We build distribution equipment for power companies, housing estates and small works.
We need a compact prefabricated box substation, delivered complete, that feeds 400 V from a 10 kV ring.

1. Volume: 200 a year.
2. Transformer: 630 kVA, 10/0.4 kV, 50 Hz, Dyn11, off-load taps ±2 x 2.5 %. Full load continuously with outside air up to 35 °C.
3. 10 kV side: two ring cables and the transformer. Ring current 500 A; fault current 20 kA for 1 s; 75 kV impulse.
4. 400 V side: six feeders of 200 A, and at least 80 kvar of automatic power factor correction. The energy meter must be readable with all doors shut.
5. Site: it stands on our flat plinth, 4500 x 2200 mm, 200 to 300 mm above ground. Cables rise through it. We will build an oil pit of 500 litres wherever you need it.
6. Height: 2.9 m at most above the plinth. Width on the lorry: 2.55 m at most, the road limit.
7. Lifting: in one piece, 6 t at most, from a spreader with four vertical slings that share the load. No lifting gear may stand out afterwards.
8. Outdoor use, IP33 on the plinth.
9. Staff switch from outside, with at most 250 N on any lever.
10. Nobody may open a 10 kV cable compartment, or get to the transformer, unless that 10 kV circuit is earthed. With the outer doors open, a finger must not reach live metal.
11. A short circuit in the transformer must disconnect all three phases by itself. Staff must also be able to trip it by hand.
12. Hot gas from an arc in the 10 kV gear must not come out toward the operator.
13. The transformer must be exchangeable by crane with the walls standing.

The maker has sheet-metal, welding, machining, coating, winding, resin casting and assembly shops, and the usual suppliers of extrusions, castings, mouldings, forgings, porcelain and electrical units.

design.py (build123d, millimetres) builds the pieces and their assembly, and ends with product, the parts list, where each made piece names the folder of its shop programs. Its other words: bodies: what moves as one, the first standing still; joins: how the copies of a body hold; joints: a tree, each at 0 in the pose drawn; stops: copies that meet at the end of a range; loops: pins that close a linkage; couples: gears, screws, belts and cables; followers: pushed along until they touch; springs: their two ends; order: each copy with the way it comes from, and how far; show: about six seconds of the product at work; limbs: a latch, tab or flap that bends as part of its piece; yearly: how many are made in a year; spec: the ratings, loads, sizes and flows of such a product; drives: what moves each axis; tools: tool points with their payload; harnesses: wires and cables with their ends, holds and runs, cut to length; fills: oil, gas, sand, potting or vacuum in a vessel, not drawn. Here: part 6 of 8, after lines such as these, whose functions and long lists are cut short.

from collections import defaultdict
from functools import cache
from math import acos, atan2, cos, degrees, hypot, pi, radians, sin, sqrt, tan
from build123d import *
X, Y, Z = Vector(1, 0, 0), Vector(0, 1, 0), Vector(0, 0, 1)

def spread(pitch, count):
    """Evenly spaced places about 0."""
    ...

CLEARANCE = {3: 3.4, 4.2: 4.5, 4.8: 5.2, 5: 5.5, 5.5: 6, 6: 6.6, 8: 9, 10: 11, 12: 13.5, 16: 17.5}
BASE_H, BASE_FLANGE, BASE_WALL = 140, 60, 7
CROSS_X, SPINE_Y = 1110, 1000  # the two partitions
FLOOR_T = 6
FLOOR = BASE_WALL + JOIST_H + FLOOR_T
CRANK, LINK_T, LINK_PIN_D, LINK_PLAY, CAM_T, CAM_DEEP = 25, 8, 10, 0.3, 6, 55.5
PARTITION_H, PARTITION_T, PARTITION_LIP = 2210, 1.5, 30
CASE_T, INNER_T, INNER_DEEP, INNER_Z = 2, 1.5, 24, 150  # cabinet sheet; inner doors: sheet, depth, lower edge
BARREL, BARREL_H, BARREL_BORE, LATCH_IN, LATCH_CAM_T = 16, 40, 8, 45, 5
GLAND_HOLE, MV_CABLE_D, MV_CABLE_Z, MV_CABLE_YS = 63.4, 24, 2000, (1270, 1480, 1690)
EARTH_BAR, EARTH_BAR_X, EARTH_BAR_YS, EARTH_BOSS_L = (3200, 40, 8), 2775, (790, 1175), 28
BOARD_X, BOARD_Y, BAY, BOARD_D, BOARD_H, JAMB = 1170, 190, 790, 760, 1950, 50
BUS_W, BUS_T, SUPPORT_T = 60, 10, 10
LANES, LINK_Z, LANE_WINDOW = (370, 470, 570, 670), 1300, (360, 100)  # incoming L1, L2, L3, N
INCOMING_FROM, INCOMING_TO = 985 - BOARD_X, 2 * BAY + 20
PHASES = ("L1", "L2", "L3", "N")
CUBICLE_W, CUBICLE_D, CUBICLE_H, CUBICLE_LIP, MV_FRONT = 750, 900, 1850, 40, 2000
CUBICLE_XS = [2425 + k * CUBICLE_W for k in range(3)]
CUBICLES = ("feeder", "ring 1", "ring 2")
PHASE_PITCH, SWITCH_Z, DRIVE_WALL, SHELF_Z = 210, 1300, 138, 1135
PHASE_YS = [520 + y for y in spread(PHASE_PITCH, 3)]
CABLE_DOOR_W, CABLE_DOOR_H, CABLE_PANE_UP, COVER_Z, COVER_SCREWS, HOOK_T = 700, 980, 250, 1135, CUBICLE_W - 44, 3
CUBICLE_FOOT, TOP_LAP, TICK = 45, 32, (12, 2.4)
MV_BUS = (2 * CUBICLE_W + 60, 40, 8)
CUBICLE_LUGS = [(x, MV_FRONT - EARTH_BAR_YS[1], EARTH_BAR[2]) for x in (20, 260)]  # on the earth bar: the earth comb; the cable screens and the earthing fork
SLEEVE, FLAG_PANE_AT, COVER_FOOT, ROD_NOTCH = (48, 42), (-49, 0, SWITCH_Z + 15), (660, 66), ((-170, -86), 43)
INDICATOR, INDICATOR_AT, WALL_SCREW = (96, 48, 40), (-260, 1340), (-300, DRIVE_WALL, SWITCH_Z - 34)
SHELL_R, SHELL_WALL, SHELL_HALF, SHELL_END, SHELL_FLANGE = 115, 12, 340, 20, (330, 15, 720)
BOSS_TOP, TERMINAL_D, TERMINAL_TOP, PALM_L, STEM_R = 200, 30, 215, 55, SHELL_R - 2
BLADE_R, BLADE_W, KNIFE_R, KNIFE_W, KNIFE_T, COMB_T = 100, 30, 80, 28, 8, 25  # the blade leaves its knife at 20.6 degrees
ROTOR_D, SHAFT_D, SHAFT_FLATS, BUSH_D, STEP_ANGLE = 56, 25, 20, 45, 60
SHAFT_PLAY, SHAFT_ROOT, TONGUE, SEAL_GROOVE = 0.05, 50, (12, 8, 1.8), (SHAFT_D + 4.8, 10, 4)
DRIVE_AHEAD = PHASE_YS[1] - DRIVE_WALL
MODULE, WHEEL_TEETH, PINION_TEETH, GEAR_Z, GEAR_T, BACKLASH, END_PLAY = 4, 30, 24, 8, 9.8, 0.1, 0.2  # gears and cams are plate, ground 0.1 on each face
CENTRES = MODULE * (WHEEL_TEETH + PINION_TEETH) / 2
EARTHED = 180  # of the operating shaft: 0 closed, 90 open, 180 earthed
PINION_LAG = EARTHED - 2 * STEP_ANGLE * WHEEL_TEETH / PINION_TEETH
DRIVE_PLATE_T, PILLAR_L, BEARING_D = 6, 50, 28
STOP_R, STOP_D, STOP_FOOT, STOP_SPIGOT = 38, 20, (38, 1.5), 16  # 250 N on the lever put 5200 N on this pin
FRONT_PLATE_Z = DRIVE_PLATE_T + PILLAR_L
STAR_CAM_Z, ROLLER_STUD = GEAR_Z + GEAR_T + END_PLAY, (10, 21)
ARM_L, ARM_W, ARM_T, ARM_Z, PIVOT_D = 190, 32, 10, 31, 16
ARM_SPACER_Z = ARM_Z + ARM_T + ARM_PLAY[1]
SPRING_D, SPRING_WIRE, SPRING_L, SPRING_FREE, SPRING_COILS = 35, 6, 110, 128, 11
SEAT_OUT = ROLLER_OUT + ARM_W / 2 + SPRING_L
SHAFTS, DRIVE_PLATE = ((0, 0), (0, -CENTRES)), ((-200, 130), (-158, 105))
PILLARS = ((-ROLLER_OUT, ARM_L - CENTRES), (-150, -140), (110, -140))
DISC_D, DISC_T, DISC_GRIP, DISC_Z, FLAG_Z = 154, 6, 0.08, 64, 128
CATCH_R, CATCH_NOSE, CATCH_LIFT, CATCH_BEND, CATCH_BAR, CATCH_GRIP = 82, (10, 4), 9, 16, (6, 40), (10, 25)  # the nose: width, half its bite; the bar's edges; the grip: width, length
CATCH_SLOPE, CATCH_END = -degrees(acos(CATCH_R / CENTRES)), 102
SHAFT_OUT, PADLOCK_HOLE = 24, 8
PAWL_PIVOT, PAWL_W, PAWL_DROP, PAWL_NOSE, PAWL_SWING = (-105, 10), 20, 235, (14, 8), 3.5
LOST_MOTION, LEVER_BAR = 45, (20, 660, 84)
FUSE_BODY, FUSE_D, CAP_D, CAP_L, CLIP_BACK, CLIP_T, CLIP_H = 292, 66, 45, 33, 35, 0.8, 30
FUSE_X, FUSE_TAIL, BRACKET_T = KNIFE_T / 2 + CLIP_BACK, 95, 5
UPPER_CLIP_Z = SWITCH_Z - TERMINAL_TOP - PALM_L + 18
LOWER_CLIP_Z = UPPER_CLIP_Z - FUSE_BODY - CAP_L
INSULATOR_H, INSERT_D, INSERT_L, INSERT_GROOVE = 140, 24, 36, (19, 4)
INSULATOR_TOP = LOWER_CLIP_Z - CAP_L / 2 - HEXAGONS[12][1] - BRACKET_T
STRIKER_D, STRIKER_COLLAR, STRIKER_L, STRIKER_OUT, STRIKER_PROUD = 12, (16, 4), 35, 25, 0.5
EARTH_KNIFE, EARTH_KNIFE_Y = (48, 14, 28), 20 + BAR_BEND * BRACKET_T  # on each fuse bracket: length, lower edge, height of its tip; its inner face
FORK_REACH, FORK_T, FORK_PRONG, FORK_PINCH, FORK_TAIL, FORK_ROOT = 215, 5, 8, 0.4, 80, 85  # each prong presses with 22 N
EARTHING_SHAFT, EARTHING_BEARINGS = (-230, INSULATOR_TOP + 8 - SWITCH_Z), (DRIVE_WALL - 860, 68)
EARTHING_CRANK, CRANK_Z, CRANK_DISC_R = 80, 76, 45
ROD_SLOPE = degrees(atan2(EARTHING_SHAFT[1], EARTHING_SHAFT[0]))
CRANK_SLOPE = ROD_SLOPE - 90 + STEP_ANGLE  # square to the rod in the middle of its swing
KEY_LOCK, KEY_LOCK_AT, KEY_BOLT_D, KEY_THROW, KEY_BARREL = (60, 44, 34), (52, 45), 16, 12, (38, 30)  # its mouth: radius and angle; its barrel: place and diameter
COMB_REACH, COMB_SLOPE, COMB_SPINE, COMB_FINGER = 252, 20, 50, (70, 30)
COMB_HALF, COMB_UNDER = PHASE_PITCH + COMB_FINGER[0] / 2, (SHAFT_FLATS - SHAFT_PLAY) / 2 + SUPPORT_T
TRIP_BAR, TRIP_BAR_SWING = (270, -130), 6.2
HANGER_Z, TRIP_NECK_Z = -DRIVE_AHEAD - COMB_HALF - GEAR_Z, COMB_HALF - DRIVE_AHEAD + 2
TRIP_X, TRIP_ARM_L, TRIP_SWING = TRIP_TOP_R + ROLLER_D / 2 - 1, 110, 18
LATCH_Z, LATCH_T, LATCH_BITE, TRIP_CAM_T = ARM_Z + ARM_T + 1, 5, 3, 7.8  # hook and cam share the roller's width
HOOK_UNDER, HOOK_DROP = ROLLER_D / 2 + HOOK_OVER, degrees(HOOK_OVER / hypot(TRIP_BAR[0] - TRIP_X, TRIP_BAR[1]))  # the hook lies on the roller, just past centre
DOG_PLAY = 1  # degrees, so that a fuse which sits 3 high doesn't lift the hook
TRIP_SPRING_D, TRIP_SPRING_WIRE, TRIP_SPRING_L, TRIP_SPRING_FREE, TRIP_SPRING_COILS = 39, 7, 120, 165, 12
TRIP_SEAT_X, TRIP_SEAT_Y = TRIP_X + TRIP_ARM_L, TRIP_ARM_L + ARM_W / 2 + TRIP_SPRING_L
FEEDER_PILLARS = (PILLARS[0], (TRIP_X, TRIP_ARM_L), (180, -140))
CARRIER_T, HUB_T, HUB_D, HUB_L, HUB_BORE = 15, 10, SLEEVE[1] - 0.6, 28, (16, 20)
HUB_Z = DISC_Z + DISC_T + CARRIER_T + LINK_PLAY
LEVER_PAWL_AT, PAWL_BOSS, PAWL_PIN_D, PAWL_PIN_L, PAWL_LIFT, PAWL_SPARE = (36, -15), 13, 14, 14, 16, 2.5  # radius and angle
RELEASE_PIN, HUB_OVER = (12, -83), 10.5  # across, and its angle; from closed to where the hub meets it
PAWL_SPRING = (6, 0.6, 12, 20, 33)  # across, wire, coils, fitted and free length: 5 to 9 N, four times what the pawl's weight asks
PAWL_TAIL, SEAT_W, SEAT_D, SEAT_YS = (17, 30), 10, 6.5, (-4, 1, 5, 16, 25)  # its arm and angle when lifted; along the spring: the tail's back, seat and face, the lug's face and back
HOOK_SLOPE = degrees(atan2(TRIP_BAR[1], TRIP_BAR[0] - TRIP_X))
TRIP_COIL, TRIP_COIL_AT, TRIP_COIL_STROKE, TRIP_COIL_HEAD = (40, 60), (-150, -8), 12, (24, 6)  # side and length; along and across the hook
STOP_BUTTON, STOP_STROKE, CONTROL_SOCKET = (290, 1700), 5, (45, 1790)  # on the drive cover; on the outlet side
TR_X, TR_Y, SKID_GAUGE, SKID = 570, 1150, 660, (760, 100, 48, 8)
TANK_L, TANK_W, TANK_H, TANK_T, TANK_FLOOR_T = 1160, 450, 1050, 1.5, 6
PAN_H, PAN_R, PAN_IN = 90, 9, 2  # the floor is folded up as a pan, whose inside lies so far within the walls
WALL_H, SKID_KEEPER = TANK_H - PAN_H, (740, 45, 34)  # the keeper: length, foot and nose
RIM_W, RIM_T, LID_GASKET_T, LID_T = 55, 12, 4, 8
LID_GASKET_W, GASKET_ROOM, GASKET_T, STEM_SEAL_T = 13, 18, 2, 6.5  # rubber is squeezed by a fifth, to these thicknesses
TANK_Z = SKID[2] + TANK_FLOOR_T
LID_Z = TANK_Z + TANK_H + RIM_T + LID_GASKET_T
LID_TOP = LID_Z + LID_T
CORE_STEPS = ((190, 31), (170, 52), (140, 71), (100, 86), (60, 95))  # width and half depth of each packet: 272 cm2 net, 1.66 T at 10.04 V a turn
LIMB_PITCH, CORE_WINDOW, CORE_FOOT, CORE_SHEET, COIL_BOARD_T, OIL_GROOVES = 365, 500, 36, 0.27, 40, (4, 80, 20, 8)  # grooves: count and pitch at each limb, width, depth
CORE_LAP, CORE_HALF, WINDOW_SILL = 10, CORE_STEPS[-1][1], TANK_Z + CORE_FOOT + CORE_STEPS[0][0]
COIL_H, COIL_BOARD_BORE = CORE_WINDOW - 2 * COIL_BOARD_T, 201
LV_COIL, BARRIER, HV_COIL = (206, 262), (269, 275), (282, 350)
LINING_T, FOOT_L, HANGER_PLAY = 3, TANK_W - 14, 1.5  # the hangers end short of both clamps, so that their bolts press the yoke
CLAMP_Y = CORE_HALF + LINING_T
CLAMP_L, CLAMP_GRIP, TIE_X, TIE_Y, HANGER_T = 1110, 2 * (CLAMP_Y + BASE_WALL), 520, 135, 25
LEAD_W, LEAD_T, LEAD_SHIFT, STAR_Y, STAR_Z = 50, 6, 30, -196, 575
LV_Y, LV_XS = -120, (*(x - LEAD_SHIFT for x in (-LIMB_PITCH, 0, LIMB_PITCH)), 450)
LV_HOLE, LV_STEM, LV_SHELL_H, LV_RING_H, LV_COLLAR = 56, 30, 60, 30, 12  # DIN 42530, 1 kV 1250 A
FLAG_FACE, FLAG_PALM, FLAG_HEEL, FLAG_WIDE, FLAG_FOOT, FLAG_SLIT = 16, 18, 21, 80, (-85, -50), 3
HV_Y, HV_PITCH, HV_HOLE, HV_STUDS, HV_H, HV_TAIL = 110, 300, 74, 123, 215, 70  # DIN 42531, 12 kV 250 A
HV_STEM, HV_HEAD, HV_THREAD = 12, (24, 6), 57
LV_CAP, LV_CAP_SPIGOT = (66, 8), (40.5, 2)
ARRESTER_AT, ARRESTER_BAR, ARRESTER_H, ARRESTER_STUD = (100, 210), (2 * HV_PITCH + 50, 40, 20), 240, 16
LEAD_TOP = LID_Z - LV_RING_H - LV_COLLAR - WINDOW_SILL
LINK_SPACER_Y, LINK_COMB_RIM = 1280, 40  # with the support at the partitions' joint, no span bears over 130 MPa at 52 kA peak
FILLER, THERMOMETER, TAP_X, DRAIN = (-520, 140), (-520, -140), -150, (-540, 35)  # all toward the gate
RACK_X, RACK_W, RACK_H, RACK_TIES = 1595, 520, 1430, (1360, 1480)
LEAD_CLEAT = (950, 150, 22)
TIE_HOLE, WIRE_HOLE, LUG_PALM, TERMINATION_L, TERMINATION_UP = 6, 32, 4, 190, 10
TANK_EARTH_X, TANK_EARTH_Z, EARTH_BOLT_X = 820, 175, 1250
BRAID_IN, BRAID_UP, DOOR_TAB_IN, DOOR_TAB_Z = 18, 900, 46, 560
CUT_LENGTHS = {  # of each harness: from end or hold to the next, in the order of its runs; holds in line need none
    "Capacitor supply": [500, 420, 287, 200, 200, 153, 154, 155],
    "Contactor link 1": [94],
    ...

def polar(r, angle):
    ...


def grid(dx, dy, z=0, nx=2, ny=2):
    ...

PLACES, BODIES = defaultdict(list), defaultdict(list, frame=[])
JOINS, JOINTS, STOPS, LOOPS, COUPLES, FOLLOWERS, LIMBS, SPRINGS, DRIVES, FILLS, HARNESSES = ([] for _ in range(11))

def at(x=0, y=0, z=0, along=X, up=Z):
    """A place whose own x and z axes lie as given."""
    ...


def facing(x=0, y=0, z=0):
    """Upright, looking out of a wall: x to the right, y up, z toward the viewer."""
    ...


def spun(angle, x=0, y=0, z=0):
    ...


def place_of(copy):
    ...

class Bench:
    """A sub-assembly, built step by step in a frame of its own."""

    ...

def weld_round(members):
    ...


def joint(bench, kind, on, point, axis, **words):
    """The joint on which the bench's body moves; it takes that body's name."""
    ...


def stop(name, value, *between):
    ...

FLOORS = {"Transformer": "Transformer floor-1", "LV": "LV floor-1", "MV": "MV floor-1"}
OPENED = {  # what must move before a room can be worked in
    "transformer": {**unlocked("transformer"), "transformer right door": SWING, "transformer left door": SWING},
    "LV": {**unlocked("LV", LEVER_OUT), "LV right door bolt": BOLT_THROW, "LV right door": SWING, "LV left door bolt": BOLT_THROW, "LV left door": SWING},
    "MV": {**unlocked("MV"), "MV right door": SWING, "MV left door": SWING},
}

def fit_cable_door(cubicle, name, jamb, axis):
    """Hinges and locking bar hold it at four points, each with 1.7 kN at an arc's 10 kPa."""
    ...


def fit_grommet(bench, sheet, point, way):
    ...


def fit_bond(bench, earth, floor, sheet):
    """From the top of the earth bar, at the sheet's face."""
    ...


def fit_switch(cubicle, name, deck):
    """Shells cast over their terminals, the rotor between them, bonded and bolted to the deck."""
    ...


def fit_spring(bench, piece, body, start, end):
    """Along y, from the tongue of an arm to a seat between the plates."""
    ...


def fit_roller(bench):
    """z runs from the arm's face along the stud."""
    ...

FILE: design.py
def fit_trip(drive, rotor, deck):
    """The feeder's second spring, which stays charged until a fuse blows."""
    rocker = drive.aside("trip arm", at(TRIP_X, TRIP_ARM_L, ARM_Z), "trip arm")
    rocker.put("Trip arm", at(), 50 * Z)
    roller = fit_roller(rocker.on(at(0, -TRIP_ARM_L, ARM_T, X, -Z)))
    drive.take(rocker, 200 * Z)
    drive.put("Arm spacer", at(TRIP_X, TRIP_ARM_L, ARM_SPACER_Z), 50 * Z)
    fit_spring(drive.on(at(TRIP_SEAT_X)), "Trip spring", rocker.body, TRIP_SEAT_Y - TRIP_SPRING_L, TRIP_SEAT_Y)
    hanger = drive.put("Trip bar hanger", at(*TRIP_BAR, HANGER_Z), -200 * Y, weld=deck)
    drive.put("Plain bearing", at(*TRIP_BAR, HANGER_Z), 30 * Z, press=hanger)
    turning = drive.on(at(*TRIP_BAR), "trip bar")
    welded = turning.aside(turning.body)
    shaft = welded.put("Trip bar", spun(90 + COMB_SLOPE), 100 * X)
    catch = welded.on(at(0, 0, LATCH_Z + END_PLAY), "trip hook")
    hook = catch.put("Trip hook", spun(HOOK_DROP), 60 * Z)
    dog = welded.put("Trip dog", spun(HOOK_SLOPE + DOG_PLAY, z=LATCH_Z + LATCH_T + 2 * END_PLAY), 60 * Z, weld=shaft)
    turning.take(welded, CUBICLE_D * Z)
    flat = turning.on(spun(COMB_SLOPE) * at(0, -COMB_UNDER, -DRIVE_AHEAD, X, Y))
    comb = flat.put("Striker comb", at(), -200 * Z)
    flat.fasten("Bolt M8x20", grid(0, 2 * PHASE_PITCH, 0, 1, 2), -Z, [comb], [shaft])
    rotor.put("Trip cam spacer", at(0, 0, GEAR_Z + GEAR_T), 200 * Z)
    cam = rotor.put("Trip cam", at(0, 0, FRONT_PLATE_Z - END_PLAY - TRIP_CAM_T), 200 * Z)
    joint(turning, "hinge", "frame", (0, 0, DRIVE_PLATE_T / 2), -Z, range=[0, TRIP_BAR_SWING])
    joint(catch, "hinge", turning.body, (0, 0, LATCH_T / 2), -Z, range=[-DOG_PLAY, TRIP_BAR_SWING])
    joint(rocker, "hinge", "frame", (0, 0, ARM_T / 2), -Z, range=[-1, TRIP_SWING])
    FOLLOWERS.append({"joint": turning.body, "between": [comb, *(f"Fuse striker-{k}" for k in (1, 2, 3))], "toward": -1})
    FOLLOWERS.append({"joint": catch.body, "between": [hook, roller, dog, "Trip coil plunger-1"], "toward": -1})
    FOLLOWERS.append({"joint": rocker.body, "between": [roller, hook, cam], "toward": 1})


def fit_trip_coil(bench, front):
    """Behind the front plate. Its plunger lifts the trip hook."""
    side, length = TRIP_COIL
    seat = bench.on(spun(HOOK_SLOPE, *TRIP_BAR) * at(*TRIP_COIL_AT, FRONT_PLATE_Z - side / 2, -X, Y))
    moving = seat.on(body="trip coil")
    case, core = seat.put("Trip coil", at(), -50 * Y), moving.put("Trip coil plunger")
    seat.fasten("Screw M5x12", [(0, side / 2 + DRIVE_PLATE_T, z - length / 2) for z in spread(length - 16, 2)], Y, [front], [case])
    seat.hole(front, (0, side / 2 + DRIVE_PLATE_T, -length / 2), Y, 24, DRIVE_PLATE_T)  # for its two tabs
    joint(moving, "slide", "frame", (0, 0, -10), Z, range=[0, TRIP_COIL_STROKE])
    for end in (0, TRIP_COIL_STROKE):
        stop(moving.body, end, core, case)
    DRIVES.append({"joint": moving.body, "by": [case, core], "rated": 120, "peak": 200, "speed": 400, "brake": False})


def fit_stop_button(cubicle, cover):
    face = cubicle.on(facing(STOP_BUTTON[0], -CASE_T, STOP_BUTTON[1]))
    pressed = face.on(body="stop button")
    face.hole(cover, (0, 0, 0), Z, 22.5, CASE_T)
    case, head = face.put("Stop button", at(), 60 * Z, snap=cover), pressed.put("Stop button head", at(0, 0, STOP_STROKE))
    joint(pressed, "slide", "frame", (0, 0, -5), -Z, range=[0, STOP_STROKE])
    for end in (0, STOP_STROKE):
        stop(pressed.body, end, head, case)


def fit_mechanism(cubicle, name, wall, deck, shaft, hook):
    """A sprung roller on the star cam snaps the operating shaft over and holds it; the shaft takes the rotor along through 24:30 gears."""
    drive, fused = cubicle.on(facing(0, DRIVE_WALL, SWITCH_Z)), name == "feeder"
    kind, corners = ("Feeder", FEEDER_PILLARS) if fused else ("Drive", PILLARS)
    rotor, hand, rocker = drive.on(body=f"{name} rotor"), drive.on(at(0, -CENTRES), f"{name} shaft"), drive.on(spun(-90, *PILLARS[0], ARM_Z), f"{name} roller arm")
    lagging, lifted = hand.on(body=f"{name} switch"), drive.on(spun(CATCH_SLOPE, z=DISC_Z), f"{name} catch")
    frame = drive.aside(f"{name} drive frame")
    back = frame.put(f"{kind} back plate", at(), 200 * Z)
    pillars = [frame.put("Pillar", at(x, y, DRIVE_PLATE_T), 30 * Z, weld=back) for x, y in corners]
    frame.hole(back, (0, STOP_R, DRIVE_PLATE_T), Z, STOP_SPIGOT, DRIVE_PLATE_T)
    pin = frame.put("Stop pin", at(0, STOP_R, DRIVE_PLATE_T), 30 * Z, weld=back)
    for seat in (*SHAFTS, TRIP_BAR) if fused else SHAFTS:
        frame.put("Small plain bearing" if seat == SHAFTS[1] else "Plain bearing", at(*seat), 30 * Z, press=back)
    drive.take(frame, 200 * Z)
    drive.fasten("Bolt M6x10", [(-160, 80, -CASE_T)], -Z, [wall], [back])  # both plates find their places on the shaft before their bolts are tightened
    drive.fasten("Bolt M6x10", [(110, -36, -2 * CASE_T)], -Z, [deck, wall], [back])
    wheel = rotor.put("Gear wheel", at(0, 0, GEAR_Z), 200 * Z)
    pinion = lagging.put("Pinion", at(0, 0, GEAR_Z), 200 * Z)
    cam, spindle = hand.put("Star cam", at(0, 0, STAR_CAM_Z), 200 * Z), hand.put("Feeder operating shaft" if fused else "Operating shaft", at(), 200 * Z)
    follower = rocker.aside(rocker.body)
    follower.put("Roller arm", at(), 50 * Z)
    roller = fit_roller(follower.on(at(ARM_L)))
    drive.take(follower, 200 * Z)
    drive.put("Arm spacer", at(*PILLARS[0], ARM_SPACER_Z), 50 * Z)
    fit_spring(drive.on(spun(90, *SHAFTS[1])), "Switch spring", rocker.body, SEAT_OUT - SPRING_L, SEAT_OUT)
    if fused:
        fit_trip(drive, rotor, deck)
    else:
        rotor.put("Cam spacer", at(0, 0, GEAR_Z + GEAR_T), 200 * Z)
    lid = drive.aside(f"{name} front plate")
    front = lid.put(f"{kind} front plate", at(0, 0, FRONT_PLATE_Z), 200 * Z)
    for seat, bush in zip(SHAFTS, ("Small plain bearing", "Plain bearing")):
        lid.put(bush, at(*seat, FRONT_PLATE_Z), 30 * Z, press=front)
    if fused:
        fit_trip_coil(lid, front)
    drive.take(lid, 200 * Z)
    for (x, y), pillar in zip(corners, pillars):
        drive.hole(back, (x, y, DRIVE_PLATE_T), Z, 10, DRIVE_PLATE_T)
        drive.fasten("Bolt M8x20", [(x, y, FRONT_PLATE_Z + DRIVE_PLATE_T)], Z, [front], [pillar])
    hand.put("Interlock disc", at(0, 0, DISC_Z), 200 * Z, press=spindle)
    hand.hole(fit_lever_hub(hand, spindle) if fused else spindle, (SHAFT_FLATS / 2, 0, DRIVE_WALL + SHAFT_OUT - 10), X, PADLOCK_HOLE, SHAFT_FLATS)
    lifted.put("Open catch", at(), 200 * Z)
    if fused:
        rotor.put("Upper earthing crank", at(0, 0, CRANK_Z), 200 * Z, press=shaft)
        fit_key_lock(drive.on(spun(KEY_LOCK_AT[1]) * at(KEY_LOCK_AT[0], 0, FRONT_PLATE_Z + DRIVE_PLATE_T)), front)
    rotor.put("Position flag", at(0, 0, FLAG_Z), 30 * Z)
    rotor.fasten("Screw M5x12", [(0, 0, FLAG_Z + 2)], Z, [], [shaft])
    joint(lagging, "hinge", "frame", (0, 0, FRONT_PLATE_Z), Z, range=[0, EARTHED - PINION_LAG], after={hand.body: PINION_LAG, lifted.body: CATCH_LIFT}, holds_by=[roller, cam])
    joint(hand, "hinge", lagging.body, (0, 0, GEAR_Z + GEAR_T / 2), Z, range=[0, PINION_LAG], holds_by=[roller, cam])
    joint(lifted, "hinge", "frame", (0, 0, LINK_T / 2), Z, range=[0, CATCH_LIFT], holds_by="hand")
    joint(rotor, "hinge", "frame", (0, 0, 0), -Z)
    joint(rocker, "hinge", "frame", (0, 0, ARM_T / 2), -Z, range=[-1, 7])
    COUPLES.append({"follows": rotor.body, "drive": lagging.body, "ratio": PINION_TEETH / WHEEL_TEETH, "between": [wheel, pinion]})
    FOLLOWERS.append({"joint": rocker.body, "between": [roller, cam], "toward": -1})
    for end in (0, 1):
        stop(lagging.body, end * (EARTHED - PINION_LAG), wheel, pin)
        stop(hand.body, end * PINION_LAG, spindle, pinion)
    fit_pawl(drive.on(at(*PAWL_PIVOT, FRONT_PLATE_Z + DRIVE_PLATE_T)), name, front, hook)
    return hand


def fit_lever_hub(hand, spindle):
    """With the switch closed, the release pin holds the pawl up."""
    x, y = polar(*LEVER_PAWL_AT)
    loose, swinging, seat = hand.on(at(0, 0, HUB_Z), "feeder lever hub"), hand.on(at(x, y, HUB_Z), "feeder lever pawl"), hand.on(at(x, y, HUB_Z - LINK_PLAY))
    carrier = hand.put("Pawl carrier", at(0, 0, DISC_Z + DISC_T), 200 * Z, press=spindle)
    (arm, slope), (_, foot, tail, lug, _), length = PAWL_TAIL, SEAT_YS, PAWL_SPRING[3]
    line = hand.on(spun(slope, x, y, HUB_Z + HUB_T / 2) * at(arm))
    spring = line.put("Pawl spring", at(0, foot, 0, X, Y), [-10 * Y, 200 * Z])
    pawl = swinging.put("Lever pawl", spun(PAWL_LIFT) * at(-x, -y), [Vector(polar(4, slope - 90)), 200 * Z])
    hub = loose.put("Lever hub", at(), 200 * Z)
    line.hole(pawl, (0, tail, 0), Y, SEAT_D, tail - foot)
    line.hole(carrier, (0, lug, 0), -Y, SEAT_D, foot + length - lug)
    SPRINGS.append({"copy": spring, "from": [swinging.body, line.point(0, foot, 0)], "to": [hand.body, line.point(0, foot + length, 0)]})
    seat.put("Pawl pin", at(), 40 * Z)
    seat.hole(carrier, (0, 0, 0), Z, 10, CARRIER_T, tap=True)
    joint(loose, "hinge", hand.body, (0, 0, HUB_T), -Z, range=[0, HUB_OVER])
    joint(swinging, "hinge", hand.body, (0, 0, HUB_T / 2), Z, range=[-PAWL_LIFT - PAWL_SPARE, PAWL_SPARE])
    stop(swinging.body, -PAWL_LIFT - PAWL_SPARE, pawl, hub)
    stop(loose.body, 0, hub, pawl)
    stop(loose.body, HUB_OVER, hub, "Release pin-1")
    FOLLOWERS.append({"joint": swinging.body, "between": [pawl, "Release pin-1"], "toward": -1})
    return hub


def fit_pawl(bench, name, front, hook):
    """It keeps the switch earthed while the cable door is open."""
    hanging = bench.on(body=f"{name} pawl")
    pawl = hanging.put("Door pawl", at(0, 0, LINK_PLAY), 200 * Z)
    bench.put("Link pin", at(), 30 * Z)
    bench.hole(front, (0, 0, 0), Z, 6, DRIVE_PLATE_T)
    joint(hanging, "hinge", "frame", (0, 0, LINK_T / 2), Z, range=[-1, PAWL_SWING])
    FOLLOWERS.append({"joint": hanging.body, "between": [pawl, hook], "toward": 1})


def earthed(name):
    return {f"{name} shaft": PINION_LAG, f"{name} catch": CATCH_LIFT, f"{name} switch": EARTHED - PINION_LAG}


def fit_key_lock(bench, front):
    """Its key, the only one that opens the guard gate, comes free when the bolt has locked the feeder on earth."""
    thrown = bench.on(at(0, 0, CRANK_Z + LINK_T / 2 - FRONT_PLATE_Z - DRIVE_PLATE_T, Y, -X), "key lock")
    case, bolt = bench.put("Key lock", at(), 200 * Z), thrown.put("Key lock bolt")
    bench.fasten("Bolt M8x40", [(12, y, KEY_LOCK[2]) for y in spread(30, 2)], Z, [case], [front])
    joint(thrown, "slide", "frame", (0, 0, -10), Z, range=[0, KEY_THROW], after=earthed("feeder"))
    for end in (0, KEY_THROW):
        stop(thrown.body, end, bolt, case)


def fit_earthing_switch(cubicle, side):
    """A rod between equal cranks turns it with the feeder's rotor, so that both ends of the fuses are earthed before the door comes free."""
    drive = cubicle.on(facing(0, DRIVE_WALL, SWITCH_Z))
    turning = drive.aside("fuse earthing switch", at(*EARTHING_SHAFT), "fuse earthing switch")
    shaft = turning.put("Earthing shaft", spun(2 * STEP_ANGLE - 90), 100 * X)
    flat = turning.on(spun(2 * STEP_ANGLE) * at(0, (SHAFT_FLATS - SHAFT_PLAY) / 2, -DRIVE_AHEAD - EARTH_KNIFE_Y - BRACKET_T / 2, X, Y))
    fork = flat.put("Earthing fork", at(), 50 * Z)
    flat.fasten("Bolt M8x20", [(0, y, FORK_T) for y in (-PHASE_PITCH / 2, PHASE_PITCH + FORK_TAIL - 15)], Z, [fork], [shaft])
    for k, y in enumerate(spread(PHASE_PITCH, 3), 1):
        for way, prong in ((-1, f"front prong {k}"), (1, f"rear prong {k}")):
            low, high = sorted((y, y + way * 2 * FORK_PRONG))
            LIMBS.append({"name": prong, "of": fork, "box": [(FORK_ROOT + 2, low, -1), (FORK_REACH + 1, high, FORK_T + 1)],
                          "at": flat.point(FORK_ROOT + 2, (low + high) / 2, FORK_T / 2), "axis": flat.way(way * Z), "range": [0, 0.3]})
            FOLLOWERS.append({"joint": prong, "between": [prong, f"Fuse bracket-{k}"], "toward": -1})
    for z, way in zip(EARTHING_BEARINGS, (Z, -Z)):
        end = turning.aside(f"earthing shaft bearing {len(PLACES['Earthing shaft hanger']) + 1}", at(0, 0, z, way.Z * Y, way), "frame")
        end.put("Small plain bearing", at(), 30 * Z, press=end.put("Earthing shaft hanger", at(), 50 * Z, weld=side))
        turning.take(end, -80 * way)
    z = CRANK_Z + LINK_T
    crank = turning.put("Lower earthing crank", spun(2 * STEP_ANGLE - 90, z=z + LINK_T + 2 * LINK_PLAY), 30 * Z, press=shaft)
    drive.take(turning, [60 * X, -CUBICLE_D * Z])
    joint(turning, "hinge", "frame", (0, 0, EARTHING_BEARINGS[1] - DRIVE_PLATE_T / 2), -Z)
    pin = polar(EARTHING_CRANK, CRANK_SLOPE)
    rod, rotor = drive.on(spun(ROD_SLOPE, *pin, z + LINK_PLAY), "earthing rod"), drive.on(body="feeder rotor")
    rod.put("Earthing rod", at(), [-500 * X, Vector(polar(800, 90 - ROD_SLOPE))])
    for eye, copy in ((rotor.on(at(*pin, z)), "Upper earthing crank-1"), (drive.on(at(*EARTHING_SHAFT) * at(*pin, z + LINK_T + 2 * LINK_PLAY, X, -Z), turning.body), crank)):
        eye.put("Link pin", at(), 30 * Z)
        eye.hole(copy, (0, 0, 0), Z, 6, LINK_T, tap=True)
    joint(rod, "hinge", rotor.body, (0, 0, LINK_T / 2), Z)
    LOOPS.append({"between": [rod.body, turning.body], "at": rod.point(hypot(*EARTHING_SHAFT), 0, LINK_T / 2), "axis": rod.way(Z)})


def fit_fuses(cubicle, shelf):
    for k, y in enumerate(PHASE_YS):
        pole = cubicle.on(at(FUSE_X, y))
        casting = pole.aside(f"post insulator {k + 1}")
        inserts = [casting.put("Insulator insert", at(0, 0, z, X, way), 50 * way) for z, way in ((INSULATOR_TOP, Z), (INSULATOR_TOP - INSULATOR_H, -Z))]
        casting.put("Post insulator", at(0, 0, INSULATOR_TOP - INSULATOR_H / 2), 150 * X, overmould=inserts)
        pole.take(casting, [150 * X, CUBICLE_D * Y])
        pole.fasten("Bolt M12x25", [(0, 0, INSULATOR_TOP - INSULATOR_H - CASE_T)], -Z, [shelf])
        bracket = pole.put("Fuse bracket", at(0, 0, INSULATOR_TOP), 50 * Z)
        pole.fasten("Bolt M12x25", [(0, 0, INSULATOR_TOP + BRACKET_T)], Z, [bracket])
        pole.put("Straight termination", at(FUSE_TAIL, 0, INSULATOR_TOP + BRACKET_T), 50 * Z)
        pole.fasten("Bolt M12x25", [(FUSE_TAIL, 0, INSULATOR_TOP + BRACKET_T + LUG_PALM)], Z, [bracket], nut=BRACKET_T + LUG_PALM)
        clips = []
        for z, behind, t in ((LOWER_CLIP_Z, [bracket], BRACKET_T), (UPPER_CLIP_Z, [], KNIFE_T)):
            clips.append(pole.put("Fuse clip", at(0, 0, z), 80 * X))
            pole.fasten("Bolt M12x25", [(CLIP_T - CLIP_BACK, 0, z)], X, behind, nut=CLIP_T + t, out=[50 * X])
        fuse = pole.put("MV fuse", at(0, 0, LOWER_CLIP_Z - CAP_L / 2), [55 * X, 6 * Z, 15 * X, CUBICLE_D * Y], clamp=clips)
        blown = pole.on(at(0, 0, UPPER_CLIP_Z + CAP_L / 2 + STRIKER_PROUD), f"fuse striker {k + 1}")
        striker = blown.put("Fuse striker")
        joint(blown, "slide", "frame", (0, 0, -STRIKER_L / 2), Z, range=[0, STRIKER_OUT])
        for end in (0, STRIKER_OUT):
            stop(blown.body, end, striker, fuse)

def fit_cubicle(line_up, k, way):
    name, half, place = CUBICLES[k], CUBICLE_W / 2, spun(180, CUBICLE_XS[k], MV_FRONT, FLOOR)
    cubicle = line_up.aside(f"{name} cubicle", place)
    left = cubicle.put("Cubicle left side", at(-half), 100 * Z)
    right = cubicle.put("Cubicle right side" if k else "Cubicle outlet side", at(half), 100 * Z)
    sides, drop = [left, right], CUBICLE_H * Z
    if k != 1:
        cubicle.put("Hood end", at(-half - INNER_T if k else half, 0, 0, Y, X), 50 * (-X if k else X), weld=left if k else right)
    plinth = cubicle.put("Cubicle plinth", at(0, CASE_T), drop, weld=sides)
    shelf = None if k else cubicle.put("Fuse shelf", at(0, PHASE_YS[1], INSULATOR_TOP - INSULATOR_H), drop, weld=sides)
    axis = (CABLE_DOOR_W + BARREL) / 2
    fit_cable_door(cubicle, name, right, axis)
    unit = cubicle.aside(f"{name} upper unit")
    deck = unit.put("Switch deck", at(0, (CUBICLE_D + DRIVE_WALL - CASE_T) / 2, SWITCH_Z - SHELL_FLANGE[1]), 100 * Z, weld=sides)
    shaft, terminals = fit_switch(unit, name, deck)
    wall = unit.put("Drive wall" if k else "Feeder drive wall", at(), -300 * Y)  # screwed to deck and top, so that it lifts out with the switch
    unit.fasten("Tapping screw 5.5x13", [WALL_SCREW], -Y, [wall], [deck])
    hand = fit_mechanism(unit, name, wall, deck, shaft, f"Interlock hook-{len(PLACES['Interlock hook'])}")
    cubicle.take(unit, drop)
    if shelf:
        fit_earthing_switch(cubicle, left)
        fit_fuses(cubicle, shelf)
        for y in PHASE_YS:
            cubicle.put("Cable grommet", at(half, y, INSULATOR_TOP + 15, Y, X), 30 * X)
    else:
        fit_grommet(cubicle, wall, (INDICATOR_AT[0], DRIVE_WALL, INDICATOR_AT[1]), -Y)
    line_up.take(cubicle, way)
    standing = line_up.on(place)
    for spot, bolt in zip(CUBICLE_LUGS[:1 if k else 2], ("Bolt M12x25", "Bolt M8x20")):  # bolted from behind, before the back goes on; the tips pass through the floor
        lug, = standing.fasten(bolt, [spot], Z, [FLOORS["MV"]], ["Earth bar-2"], out=[120 * Y])
    if shelf:
        wire_cable_screens(standing, right, lug)
        wire_earthing_fork(standing, lug)
    else:
        wire_indicator(standing, k, wall, lug)
    back = standing.put("Cubicle back", at(0, CUBICLE_D), 100 * Y)
    for x, side in zip(spread(COVER_SCREWS, 2), sides):
        standing.fasten("Tapping screw 4.8x13", [(x, CUBICLE_D + INNER_T, z) for z in (450, CUBICLE_H - 200)], Y, [back], [side])
    feet = (290, 27, CASE_T), (-290, CUBICLE_D + 27, INNER_T)
    screws = [standing.fasten("Bolt M6x10", [spot], Z, [foot], [FLOORS["MV"]], out=[200 * Z])[0] for spot, foot in zip(feet, (plinth, back))]
    loom = Loom(f"{name} cable door earth", standing, after=screws[0])
    ties = [loom.tie(f"plinth {z}", plinth, (220, 2 * CASE_T, z), -Z, Y, 4.5) for z in (140, 55)]
    earth_wire(loom, 4, door_tab(loom, axis), (axis - 100, 10, DOOR_TAB_Z - 190), *ties, loom.ring("frame", plinth, 6, feet[0], Z, -X))
    return standing, sides, wall, terminals, hand


def fit_mv_switchgear(shop):
    """The busbars slide through the ring units; the feeder cubicle is then pushed up under their ends."""
    rings = [fit_cubicle(shop, k, 2400 * Z) for k in (1, 2)]
    busbars = [rings[0][0].put("MV busbar", at(0, y, SWITCH_Z + TERMINAL_TOP), 1300 * X) for y in PHASE_YS[::-1]]
    cubicles, sides, walls, terminals, shafts = zip(fit_cubicle(shop, 0, [-500 * X, 2400 * Z]), *rings)
    for k in (0, 1):
        spots = [(CASE_T - CUBICLE_W / 2, PHASE_YS[1], z) for z in (400, CUBICLE_H - 70)]
        for spot in spots:
            cubicles[k].fasten("Tapping screw 4.8x13", [spot], X, [sides[k][0]], [sides[k + 1][1]], out=[40 * X])
    for number, cubicle, tops, pair, wall in zip((3, 1, 2), cubicles, terminals, sides, walls):
        for y, busbar, terminal in zip(PHASE_YS[::-1], busbars, tops):
            cubicle.fasten("Bolt M12x25", [(0, y, SWITCH_Z + TERMINAL_TOP + MV_BUS[2])], Z, [busbar], [terminal])
        wire_cubicle_earth(cubicle, number)
        top = cubicle.put("Cubicle top", at(0, CUBICLE_D / 2, CUBICLE_H), [-2 * TOP_LAP * Y, 100 * Z])
        cubicle.fasten("Tapping screw 4.8x13", [(x, DRIVE_WALL - TOP_LAP / 2, CUBICLE_H + INNER_T) for x in spread(500, 2)], Z, [top], [wall])
        middle = facing(0, 0, (COVER_Z + CUBICLE_H) / 2)
        fused, panel = cubicle is cubicles[0], cubicle.aside(f"{CUBICLES[number % 3]} drive cover")
        cover, hole = panel.put("Feeder drive cover" if fused else "Drive cover", middle, -60 * Y), panel.on(facing(0, 0, SWITCH_Z - CENTRES))
        sleeve = hole.put("Hub sleeve" if fused else "Lever sleeve", at(up=-Z), -30 * Z, weld=cover)
        if fused:
            hole.put("Release pin", at(*polar((SLEEVE[0] + RELEASE_PIN[0]) / 2, RELEASE_PIN[1]), up=-Z), -60 * Z, weld=[cover, sleeve])
        panel.put("Cubicle pane", at(*FLAG_PANE_AT, X, Y), 30 * Y, glue=cover)  # inside, where pressure seats it
        if fused:
            inlet = (CUBICLE_W / 2, *CONTROL_SOCKET)
            cubicle.hole(pair[1], inlet, X, 22.5, CASE_T)
            wire_shunt_trip(cubicle, pair[1], cubicle.put("Control socket", at(*inlet, Y, X), 40 * X, snap=pair[1]))
            fit_stop_button(panel, cover)
        cubicle.take(panel, -110 * Y)
        if not fused:
            cubicle.put("Voltage indicator", facing(INDICATOR_AT[0], -CASE_T, INDICATOR_AT[1]), -60 * Y, snap=cover)
        for end in (0, CATCH_LIFT):
            stop(f"{CUBICLES[number % 3]} catch", end, f"Open catch-{number}", cover)
        for x, side in zip(spread(COVER_SCREWS, 2), pair):
            cubicle.fasten("Tapping screw 4.8x13", [(x, -CASE_T, z) for z in (COVER_Z + 100, CUBICLE_H - 100)], -Y, [cover], [side])
    fit_bond(shop.on(spun(-90, CUBICLE_XS[2] + CUBICLE_W / 2, EARTH_BAR_YS[1], FLOOR + EARTH_BAR[2])), "Earth bar-2", FLOORS["MV"], sides[2][0])
    lever = cubicles[1].on(facing(0, 35, SWITCH_Z - CENTRES), "operating lever")
    socket = lever.put("Lever socket", at(), 70 * Z)
    lever.put("Lever bar", at(-19, 0, LEVER_BAR[2], Y, X), 60 * X, weld=socket)
    joint(lever, "slide", shafts[1].body, (0, 0, 15), Z, range=[0, 70], comes_out=True, after=OPENED["MV"])  # it also turns through its play, and fits all three shafts


def fit_tank(transformer):
    skids = [transformer.put("Skid", spun(90, x), 100 * Z) for x in spread(SKID_GAUGE, 2)]
    floor = transformer.put("Tank floor", at(0, 0, SKID[2]), 100 * Z, weld=skids)
    ends = [transformer.put("Pan end", at(way.X * (TANK_L / 2 - PAN_IN), 0, (SKID[2] + TANK_Z + PAN_H) / 2, way.X * Y, way), 50 * way, weld=floor) for way in (-X, X)]
    side, end = ("Tank side", TANK_L + 2 * TANK_T, TANK_W), ("Tank end", TANK_W, TANK_L)
    walls = [transformer.on(spun(90 * k)).put(piece, at(-along / 2, out / 2, TANK_Z + PAN_H), 100 * Z, weld=pan)
             for k, ((piece, along, out), pan) in enumerate(zip((side, end) * 2, (floor, ends[0], floor, ends[1])))]
    weld_round(walls)
    rim = transformer.put("Tank rim", at(0, 0, TANK_Z + TANK_H), 100 * Z, weld=walls)
    drain = transformer.on(at(DRAIN[0], PAN_IN - TANK_W / 2 - TANK_FLOOR_T, TANK_Z + DRAIN[1], Z, -Y))
    drain.hole(floor, (0, 0, 0), Z, 24, TANK_FLOOR_T)
    drain.put("Drain socket", at(), 50 * Z, weld=floor)
    drain.put("Drain valve", at(0, 0, 25), 50 * Z)
    FILLS.append({"in": floor, "of": "mineral oil", "litres": 420})
    return skids, rim


def fit_core_and_coils(active):
    """Gives the upper clamps and the four leads to the LV stems."""
    limbs, core = spread(LIMB_PITCH, 3), active.put("Yoke", at(up=-Z), 100 * Z)
    legs = [active.put("Outer limb" if x else "Middle limb", spun(180 * (x < 0), x), 250 * Z, glue=core) for x in limbs]  # lapped with the yokes, and varnished
    for turn in (0, 180):
        active.on(spun(turn)).put("Yoke lining", at(along=-X, up=-Z), 50 * Y, glue=core)
    active.put("Core pad", at(0, 0, -CORE_STEPS[0][0] - LINING_T), -50 * Z, glue=core)
    cradle = active.aside("core cradle", at(0, 0, -BASE_H))
    lower = [cradle.put("Yoke clamp", at(0, CLAMP_Y), 100 * Z)]
    feet = [cradle.put("Core foot", at(x), -80 * Z, weld=lower[0]) for x in limbs[::2]]
    active.take(cradle, -200 * Z)
    lower.append(active.on(spun(180)).put("Yoke clamp", at(0, CLAMP_Y, -BASE_H), 200 * Y))
    active.fasten("Bolt M16x240", [(x, CLAMP_GRIP / 2, -BASE_H / 2) for x in spread(2 * TIE_X - 80, 2)], Y, lower, nut=CLAMP_GRIP)
    for x, foot in zip(limbs[::2], feet):
        active.fasten("Bolt M12x25", [(x, -TIE_Y, BASE_WALL - BASE_H)], Z, lower[1:], [foot], out=[-60 * Y])
    # Boards and coils are varnished together, but it is the four tie studs that hold them
    seat = active.put("Coil board", at(0, 0, COIL_BOARD_T, -X, -Z), 750 * Z, glue=core)
    outer, _ = [[active.put(piece, at(x, 0, COIL_BOARD_T), 750 * Z, glue=seat) for x in limbs] for piece in ("HV coil", "Coil barrier")]
    starts = []
    for phase, x in zip(PHASES, limbs):  # the leads are welded to the foil at the winder, away from the pressboard
        wound = active.aside(f"LV winding {phase}", at(x))
        coil = wound.put("LV coil", at(0, 0, COIL_BOARD_T), 100 * Z, glue=seat)
        starts.append(wound.put("Start lead", at(), 500 * Z, weld=coil))
        wound.put("Finish lead", at(), -150 * Y, weld=coil)
        active.take(wound, 750 * Z)
    active.put("Coil board", at(0, 0, COIL_BOARD_T + COIL_H), 300 * Z, glue=outer)
    top, upper = active.put("Yoke", at(0, 0, CORE_WINDOW), 250 * Z, glue=legs), []
    for turn, clamp in zip((0, 180), lower):
        side = active.on(spun(turn))
        side.put("Yoke lining", at(0, 0, CORE_WINDOW), [15 * Y, (CLAMP_L + 100) * X], glue=top)
        for x in (-TIE_X, TIE_X):
            side.put("Stud M16x560", at(x, TIE_Y, CORE_WINDOW + 30), 100 * Z)
            side.put("Nut M16", at(x, TIE_Y, -BASE_WALL, X, -Z), [-24 * Z, 80 * Y])
            side.hole(clamp, (x, TIE_Y, 0), Z, CLEARANCE[16], BASE_H)
        upper.append(side.put("Yoke clamp", at(0, CLAMP_Y, CORE_WINDOW), [40 * Z, (CLAMP_L + 100) * X]))
        for x in (-TIE_X, TIE_X):
            side.put("Nut M16", at(x, TIE_Y, CORE_WINDOW + BASE_WALL), [24 * Z, 80 * Y])
    active.put("Lead cleat", at(0, CLAMP_Y + BASE_FLANGE, CORE_WINDOW + LEAD_CLEAT[1] / 2, X, Y), 50 * Y, glue=upper[0])  # also lashed to the clamp with glass tape
    active.put("Lead cleat", at(0, HV_COIL[1] / 2, LEAD_CLEAT[1] / 2, X, Y), 50 * Y, glue=seat)
    # The star point is silver brazed by torch
    star = active.put("Star bar", at(), -150 * Y, solder=[f"Finish lead-{k}" for k in (1, 2, 3)])
    return upper, [*starts, star]


def fit_lid(top):
    """The lid with its bushings and fittings; z = 0 is its top. Gives the lid, the LV stems and their flags."""
    lid, stems, flags = top.put("Tank lid", at(0, 0, -LID_T), 100 * Z), [], []
    top.put("Bushing plate", at(0, 0, -LID_T), 50 * Z, weld=lid)
    for x in (-TIE_X, TIE_X):
        top.put("Lid lug", facing(x, 6, 40), 50 * Z, weld=lid)
        top.put("Lid hanger", at(x, 0, -LID_T), -50 * Z, weld=lid)
    top.put("Filler neck", at(*FILLER), 50 * Z, weld=lid)
    top.put("Arrester bar", at(*ARRESTER_AT), 50 * Z, weld=lid)
    circle = [polar(HV_STUDS / 2, angle) for angle in (45, 135, 225, 315)]
    for k, (x, (dx, dy)) in enumerate((x, spot) for x in spread(HV_PITCH, 3) for spot in circle):
        top.put("Weld stud", at(x + dx, HV_Y + dy), None if k else 50 * Z, weld=lid)
        top.hole(lid, (x + dx, HV_Y + dy, 0), Z, 10, 2)
    for x in spread(HV_PITCH, 3):
        pole = top.on(at(x, HV_Y))
        pole.put("HV bushing gasket", at(), 60 * Z)
        pole.put("HV bushing", at(), 150 * Z)
        for turn in (0, 180):
            half = pole.on(spun(turn))
            clamp = half.put("Bushing clamp", at(0, 0, 22), [25 * Z, 100 * Y])
            for k, spot in enumerate(circle[:2]):
                half.hole(clamp, (*spot, 28), Z, CLEARANCE[10], 6)
                half.put("Nut M10", at(*spot, 28), None if k else 20 * Z)
        pole.put("HV stem", at(), -400 * Z)
        pole.put("HV stem seal", at(0, 0, HV_H - STEM_SEAL_T), 70 * Z)
        pole.put("HV cap", at(0, 0, HV_H), 70 * Z)
    for x in LV_XS:
        pole = top.on(at(x, LV_Y))
        pole.put("LV bushing gasket", at(), 30 * Z)
        pole.put("LV bushing", at(), 60 * Z)
        pole.put("LV bushing ring", at(0, 0, -LID_T - LV_RING_H), -50 * Z)
        stems.append(pole.put("LV stem", at(), -220 * Z))
        pole.put("LV stem seal", at(0, 0, LV_SHELL_H - LV_CAP_SPIGOT[1] - STEM_SEAL_T), 100 * Z)
        pole.put("LV cap", at(0, 0, LV_SHELL_H), 100 * Z)
        pole.put("Thin nut M30x2", at(0, 0, LV_SHELL_H + LV_CAP[1]), 100 * Z)
        flag, pinch = pole.aside(f"LV flag {len(flags) + 1}", at(0, 0, LINK_Z - LID_TOP)), (FLAG_WIDE / 2 - 12, sum(FLAG_FOOT) / 2)
        flags.append(flag.put("LV flag", at(), 50 * Z))
        flag.fasten("Bolt M8x40", [(-FLAG_HEEL, *pinch)], -X, [])
        flag.hole(flags[-1], (-FLAG_HEEL, *pinch), -X, CLEARANCE[8], FLAG_HEEL)
        flag.hole(flags[-1], (0, *pinch), -X, 8, 25, tap=True)
        pole.take(flag, 50 * Z)
    tap = top.on(at(TAP_X, 0, -LID_T))
    tap.put("Tap switch", at(), -100 * Z)
    tap.put("Gland nut", at(0, 0, LID_T), 30 * Z)
    turning = tap.on(body="tap switch")
    turning.put("Tap knob", at(), 60 * Z)
    joint(turning, "hinge", "frame", (0, 0, 0), Z, range=[-60, 60])
    top.put("Oil gauge", at(*FILLER, 120), 40 * Z)
    top.put("Oil thermometer", at(*THERMOMETER), 150 * Z)
    return lid, stems, flags


def fit_transformer(shop, incoming):
    place = spun(90, TR_X, TR_Y, FLOOR)
    transformer = shop.aside("transformer", place)
    skids, rim = fit_tank(transformer)
    seat = transformer.put("Gasket stop", at(0, 0, LID_Z - LID_GASKET_T), 50 * Z)
    transformer.put("Lid gasket", at(0, 0, LID_Z - LID_GASKET_T), 50 * Z)
    active = transformer.aside("active part", at(0, 0, WINDOW_SILL))
    clamps, leads = fit_core_and_coils(active)
    top = transformer.aside("tank lid", at(0, 0, LID_TOP))
    lid, stems, flags = fit_lid(top)
    active.take(top, 300 * Z)
    for k, x in enumerate((-TIE_X, TIE_X), 1):
        for side, clamp in zip((1, -1), clamps):
            active.fasten("Bolt M16x40", [(x, side * CLAMP_GRIP / 2, CORE_WINDOW + BASE_H / 2)], side * Y, [clamp], [f"Lid hanger-{k}"])
    for x, lead, stem in zip(LV_XS, leads, stems):
        bolts = active.fasten("Bolt M12x25", [(x, LV_Y, LEAD_TOP - LEAD_T)], -Z, [lead], [stem])
    wire_hv_coils(active, bolts[0])
    transformer.take(active, 1200 * Z)
    along, across = TANK_L + RIM_W + 5, TANK_W + RIM_W + 5
    transformer.fasten("Bolt M10x25", grid(along / 8, across, LID_TOP, nx=9) + grid(along, across / 3, LID_TOP), Z, [lid, seat], [rim])
    shop.take(transformer, [-(SKID_KEEPER[2] + 5) * Y, 2400 * Z])
    shop.on(place).fasten("Bolt M16x40", [(-SKID_GAUGE / 2, y, SKID[3]) for y in spread(SKID_GAUGE, 2)], Z, [skids[0], FLOORS["Transformer"], "Bearer-1"], ["Bearer pad-1"], out=[40 * Z])
    for phase, x in zip("UVW", spread(HV_PITCH, 3)):
        stem, foot = shop.on(place * at(x, HV_Y, LID_TOP + HV_H + 22)), shop.on(place * at(x) * at(*ARRESTER_AT, LID_TOP + ARRESTER_BAR[2]))
        foot.hole("Arrester bar-1", (0, 0, 0), Z, 12, ARRESTER_BAR[2], tap=True)
        arrester, lug = foot.put("Surge arrester", at(), 300 * Z), stem.put("Angled termination", spun(-60), 50 * Z)
        wire_arrester(stem, phase, lug, arrester, stem.put("Nut M12", at(0, 0, LUG_PALM), 50 * Z))
    z = FLOOR + LINK_Z
    flange = shop.on(facing(0, SPINE_Y - PARTITION_T, z))
    flange.fasten("Tapping screw 4.8x19", [(CROSS_X - 18, y, SUPPORT_T) for y in (20, -70)], Z, [flange.put("Link support", at(), 30 * Z)], ["LV partition-1", "MV partition-1"])
    for phase, x, lane, flag, onward in zip(PHASES, LV_XS, LANES, flags, incoming):
        link = shop.put(f"Transformer link {phase}", at(TR_X, TR_Y, z - BUS_W / 2), 200 * Z)
        shop.fasten("Bolt M12x25", [(TR_X - LV_Y + d, TR_Y + x + FLAG_FACE - BUS_T, z) for d in (-20, 20)], -Y, [link], [flag])
        shop.fasten("Bolt M12x40", [(BOARD_X + INCOMING_FROM + d, BOARD_Y + lane - 1.5 * BUS_T, z) for d in (20, 60)], -Y, [link, onward], nut=2 * BUS_T, clear=10)
    shop.put("Link spacer", at(0, LINK_SPACER_Y, z, X, Y), 150 * Z, glue=[f"Transformer link {phase}-1" for phase in PHASES[2:]])


# ---------------------------------------------------------------- wiring

class Loom:
    """A harness, measured in the frame of a bench."""

    def __init__(self, name, bench, **words):
        self.bench, self.lengths = bench, iter(CUT_LENGTHS.get(name, ()))
        self.ends, self.holds, self.runs, self.wires, self.cables = {}, {}, [], [], []
        HARNESSES.append({"name": name, "ends": self.ends, "holds": self.holds, "runs": self.runs, "wires": self.wires, "cables": self.cables, **words})

    def end(self, name, copy, by, point, out, row=X, **words):
        self.ends[name] = {"on": copy, "by": by, "at": self.bench.point(*point), "out": self.bench.way(out.normalized()), "row": self.bench.way(row), **words}
        return name

    def socket(self, name, board, ref):
        self.ends[name] = {"board": board, "ref": ref}
        return name

    def ring(self, name, copy, d, stud, up, out, **words):
        return self.end(name, copy, f"ring M{d}", Vector(stud) + out * d / 2, out, up, **words)

    def hold(self, name, point, along, **words):
        self.holds[name] = {"at": self.bench.point(*point), "along": self.bench.way(along), **words}
        return name

    def tie(self, name, copy, point, along, up, d, depth=CASE_T):
        """A cable tie through two holes beside that point of a face, round a bundle d across."""
        for side in (-1, 1):
            self.bench.hole(copy, Vector(point) + along.cross(up) * side * (d + TIE_HOLE) / 2, up, TIE_HOLE, depth)
        return self.hold(name, Vector(point) + up * (d / 2 + 0.5), along, tie=copy)

    def stick(self, name, copy, point, along, up, d):
        """A self-adhesive clip."""
        return self.hold(name, Vector(point) + up * (d / 2 + 0.5), along, by="glue", on=copy)

    def taut(self, *names):
        """The distance of two holds that stand in line; 0 for any others."""
        if not all(name in self.holds for name in names):
            return 0
        one, two = (self.holds[name] for name in names)
        way = Vector(two["at"]) - Vector(one["at"])
        return round(way.length, 1) * all(way.cross(Vector(hold["along"])).length < 0.01 for hold in (one, two))

    def run(self, start, *steps, **words):
        """Through ends, holds and the points by which the fitter leads it."""
        via, points = [start], []
        for step in steps:
            if isinstance(step, str):
                via, points = [*via, not points and self.taut(via[-1], step) or next(self.lengths, 0), *points, step], []
            else:
                points.append(self.bench.point(*step))
        self.runs.append({"via": via, **words})

    def wire(self, net, size, amps, *pins):
        """From pin to pin in turn."""
        self.wires.extend([net, a, b, size, amps] for a, b in zip(pins, pins[1:]))

    def cable(self, kind, d, start, end, *cores):
        self.cables.append({"kind": kind, "d": d, "from": start, "to": end, "cores": cores})


COLOURS = {"L1": "brown", "L2": "black", "L3": "grey", "N": "blue", "PE": "green-yellow"}


def earth_wire(loom, section, *via, **words):
    loom.run(*via, **words)
    loom.wires.append(["PE", f"{via[0]}.1", f"{via[-1]}.1", f"{section} mm2 green-yellow flex"])


def wire_mv_cables(shop):
    rack = shop.put("Cable rack", at(RACK_X, MV_CABLE_YS[1], FLOOR), 2400 * Z, weld=FLOORS["MV"])
    for k, (phase, y) in enumerate(zip("UVW", MV_CABLE_YS)):
        loom = Loom(f"MV cable {phase}", shop, after=rack)
        for name, lug, angle in (("fuse", f"Straight termination-{3 - k}", 0), ("bushing", f"Angled termination-{k + 1}", 45)):
            sleeve = Bench(lug, place_of(lug) * Pos(24, 0, TERMINATION_UP) * Rot(0, -angle, 0))
            loom.end(name, lug, "screw", sleeve.point(TERMINATION_L - 24, 0, 0), Vector(sleeve.way(X)), Vector(sleeve.way(Y)), amps=160, mm2=95)
        leaves = loom.hold("cubicle", (CUBICLE_XS[0] - CUBICLE_W / 2 - 23.5, y, FLOOR + INSULATOR_TOP + 15), -X, by=f"Cable grommet-{3 - k}")
        ties = [loom.tie(f"rack {z}", rack, (RACK_X, y, z), Z, -X, MV_CABLE_D) for z in RACK_TIES]
        loom.run("fuse", leaves, *ties, loom.hold("partition", (CROSS_X + 23.5, y, MV_CABLE_Z), -X, by=f"Cable grommet-{4 + k}"), "bushing")
        loom.cable("1x35 screened XLPE cable 8.7/15 kV", MV_CABLE_D, "fuse", "bushing", [phase, "1", "1", "black", 36])


def wire_arrester(stem, phase, lug, arrester, after):
    """A short lead from the bushing's stem."""
    loom, top = Loom(f"Arrester lead {phase}", stem, after=after), Bench(arrester, stem.frame.inverse() * place_of(arrester))
    loom.run(loom.ring("stem", lug, 12, (0, 0, LUG_PALM), Z, Y), loom.end("clamp", arrester, "screw", top.point(-12, 0, ARRESTER_H - 10), -X, Y, amps=80, mm2=35), dressed=True)
    loom.wire(phase, "16 mm2 black flex", 0.01, "stem.1", "clamp.1")


def wire_hv_coils(active, after):
    """The delta (Dyn11: each line goes to the start of its own coil and the finish of the one before), and six tap leads from the middle of each coil.
    Their ends are brazed, but screwed at the tap switch, and their tape is crepe paper"""
    face, r, top = CLAMP_Y + BASE_FLANGE + LEAD_CLEAT[2], HV_COIL[1] / 2, LID_Z - WINDOW_SILL
    limbs, z = spread(LIMB_PITCH, 3), CORE_WINDOW + BASE_H / 2
    dx, y = polar(r, 120)
    for k, (phase, x, stem_x, switch_x) in enumerate(zip("UVW", limbs, spread(HV_PITCH, 3), (-200, 80, 220))):
        before = (k - 1) % 3
        line, finish = Loom(f"HV lead {phase}", active, after=after), Vector(limbs[before], 0, LEAD_CLEAT[1] + 15) + polar(r, 45)
        line.end("stem", f"HV stem-{k + 1}", "solder", (stem_x, HV_Y, top + LID_T - HV_TAIL - HV_HEAD[1]), -Z)
        line.end("start", f"HV coil-{k + 1}", "solder", (x + dx, y, COIL_H), Y)
        line.end("finish", f"HV coil-{before + 1}", "solder", finish, Y)
        line.run("stem", (x + dx, face + 4, z + 175), line.tie("cleat", "Lead cleat-1", (x + dx, face, z), -Z, Y, 5, LEAD_CLEAT[2]), (x + dx, face + 4, z - 110), "start", dressed=True)  # over the tap leads
        out, way, height, xs = (r + LEAD_CLEAT[2], *((-X, 90, (x - 170,)) if k else (X, 60, (-320, -70, 180, 430))))
        down, *ties = [line.tie(f"delta {n}", "Lead cleat-2", spot, along, Y, 6, LEAD_CLEAT[2]) for n, (spot, along) in
                       enumerate([((x + dx, out, LEAD_CLEAT[1] - 15), -Z), *(((place, out, height), way) for place in xs)], 1)]
        line.run("start", (x + dx, out, COIL_H - 60), down, (x + dx + 30 * way.X, out + 4, height + 3), *ties, (finish.X, out + 7, finish.Z), "finish", dressed=True, cover="tape")
        line.wire(phase, "10 mm2 brown PTFE", 36, "stem.1", "start.1")
        line.wire(phase, "10 mm2 brown PTFE", 21, "start.1", "finish.1")
        taps = Loom(f"Tap leads {phase}", active, after=after)
        taps.end("coil", f"HV coil-{k + 1}", "solder", (x, r, CORE_WINDOW / 2), Z + Y / 3, pitch=8)
        taps.end("switch", "Tap switch-1", "screw", (switch_x, 25, top - 85), Y, pitch=14, amps=63, mm2=16)
        taps.run("coil", taps.tie("cleat", "Lead cleat-1", (x, face, z), Z, Y, 12, LEAD_CLEAT[2]), (x, face + 8, z + 120), (switch_x, face - 50, top - 110), "switch", dressed=True, cover="tape")
        for tap in range(1, 7):
            taps.wire(f"{phase} tap {tap}", "6 mm2 brown PTFE", 21, f"coil.{tap}", f"switch.{tap}")


def wire_tank_earth(shop):
    """From each skid through the partition to the bolt that joins an earth bar and the main earth link; the longer lead is tied to the MV floor."""
    for k, (y, bar_y, aside, sheet) in enumerate(zip(spread(SKID_GAUGE, 2), EARTH_BAR_YS, (20, -30), ("LV partition-1", "MV partition-1")), 1):
        stud = (TANK_EARTH_X, TR_Y + y - SKID[1] / 2, FLOOR + SKID[2] / 2)
        lane = stud[1] + aside
        fit_grommet(shop, sheet, (CROSS_X, lane, TANK_EARTH_Z), X)
        loom = Loom(f"Tank earth {k}", shop, after=shop.fasten("Bolt M8x20", [stud], -Y, [], [f"Skid-{k}"])[0])
        ties = [loom.tie("floor", FLOORS["MV"], (CROSS_X + 75, lane - 90, FLOOR), -Y, Z, 12, FLOOR_T)] if lane > bar_y else []
        earth_wire(loom, 50, loom.ring("tank", f"Skid-{k}", 8, stud, -Y, X), Vector(stud) + (150, -30, 0), *((CROSS_X + dx, lane, TANK_EARTH_Z) for dx in (-50, 50)), *ties,
                   loom.ring("bar", "Main earth link-1", 12, (EARTH_BOLT_X, bar_y, FLOOR + 2 * EARTH_BAR[2]), Z, -X), dressed=True)
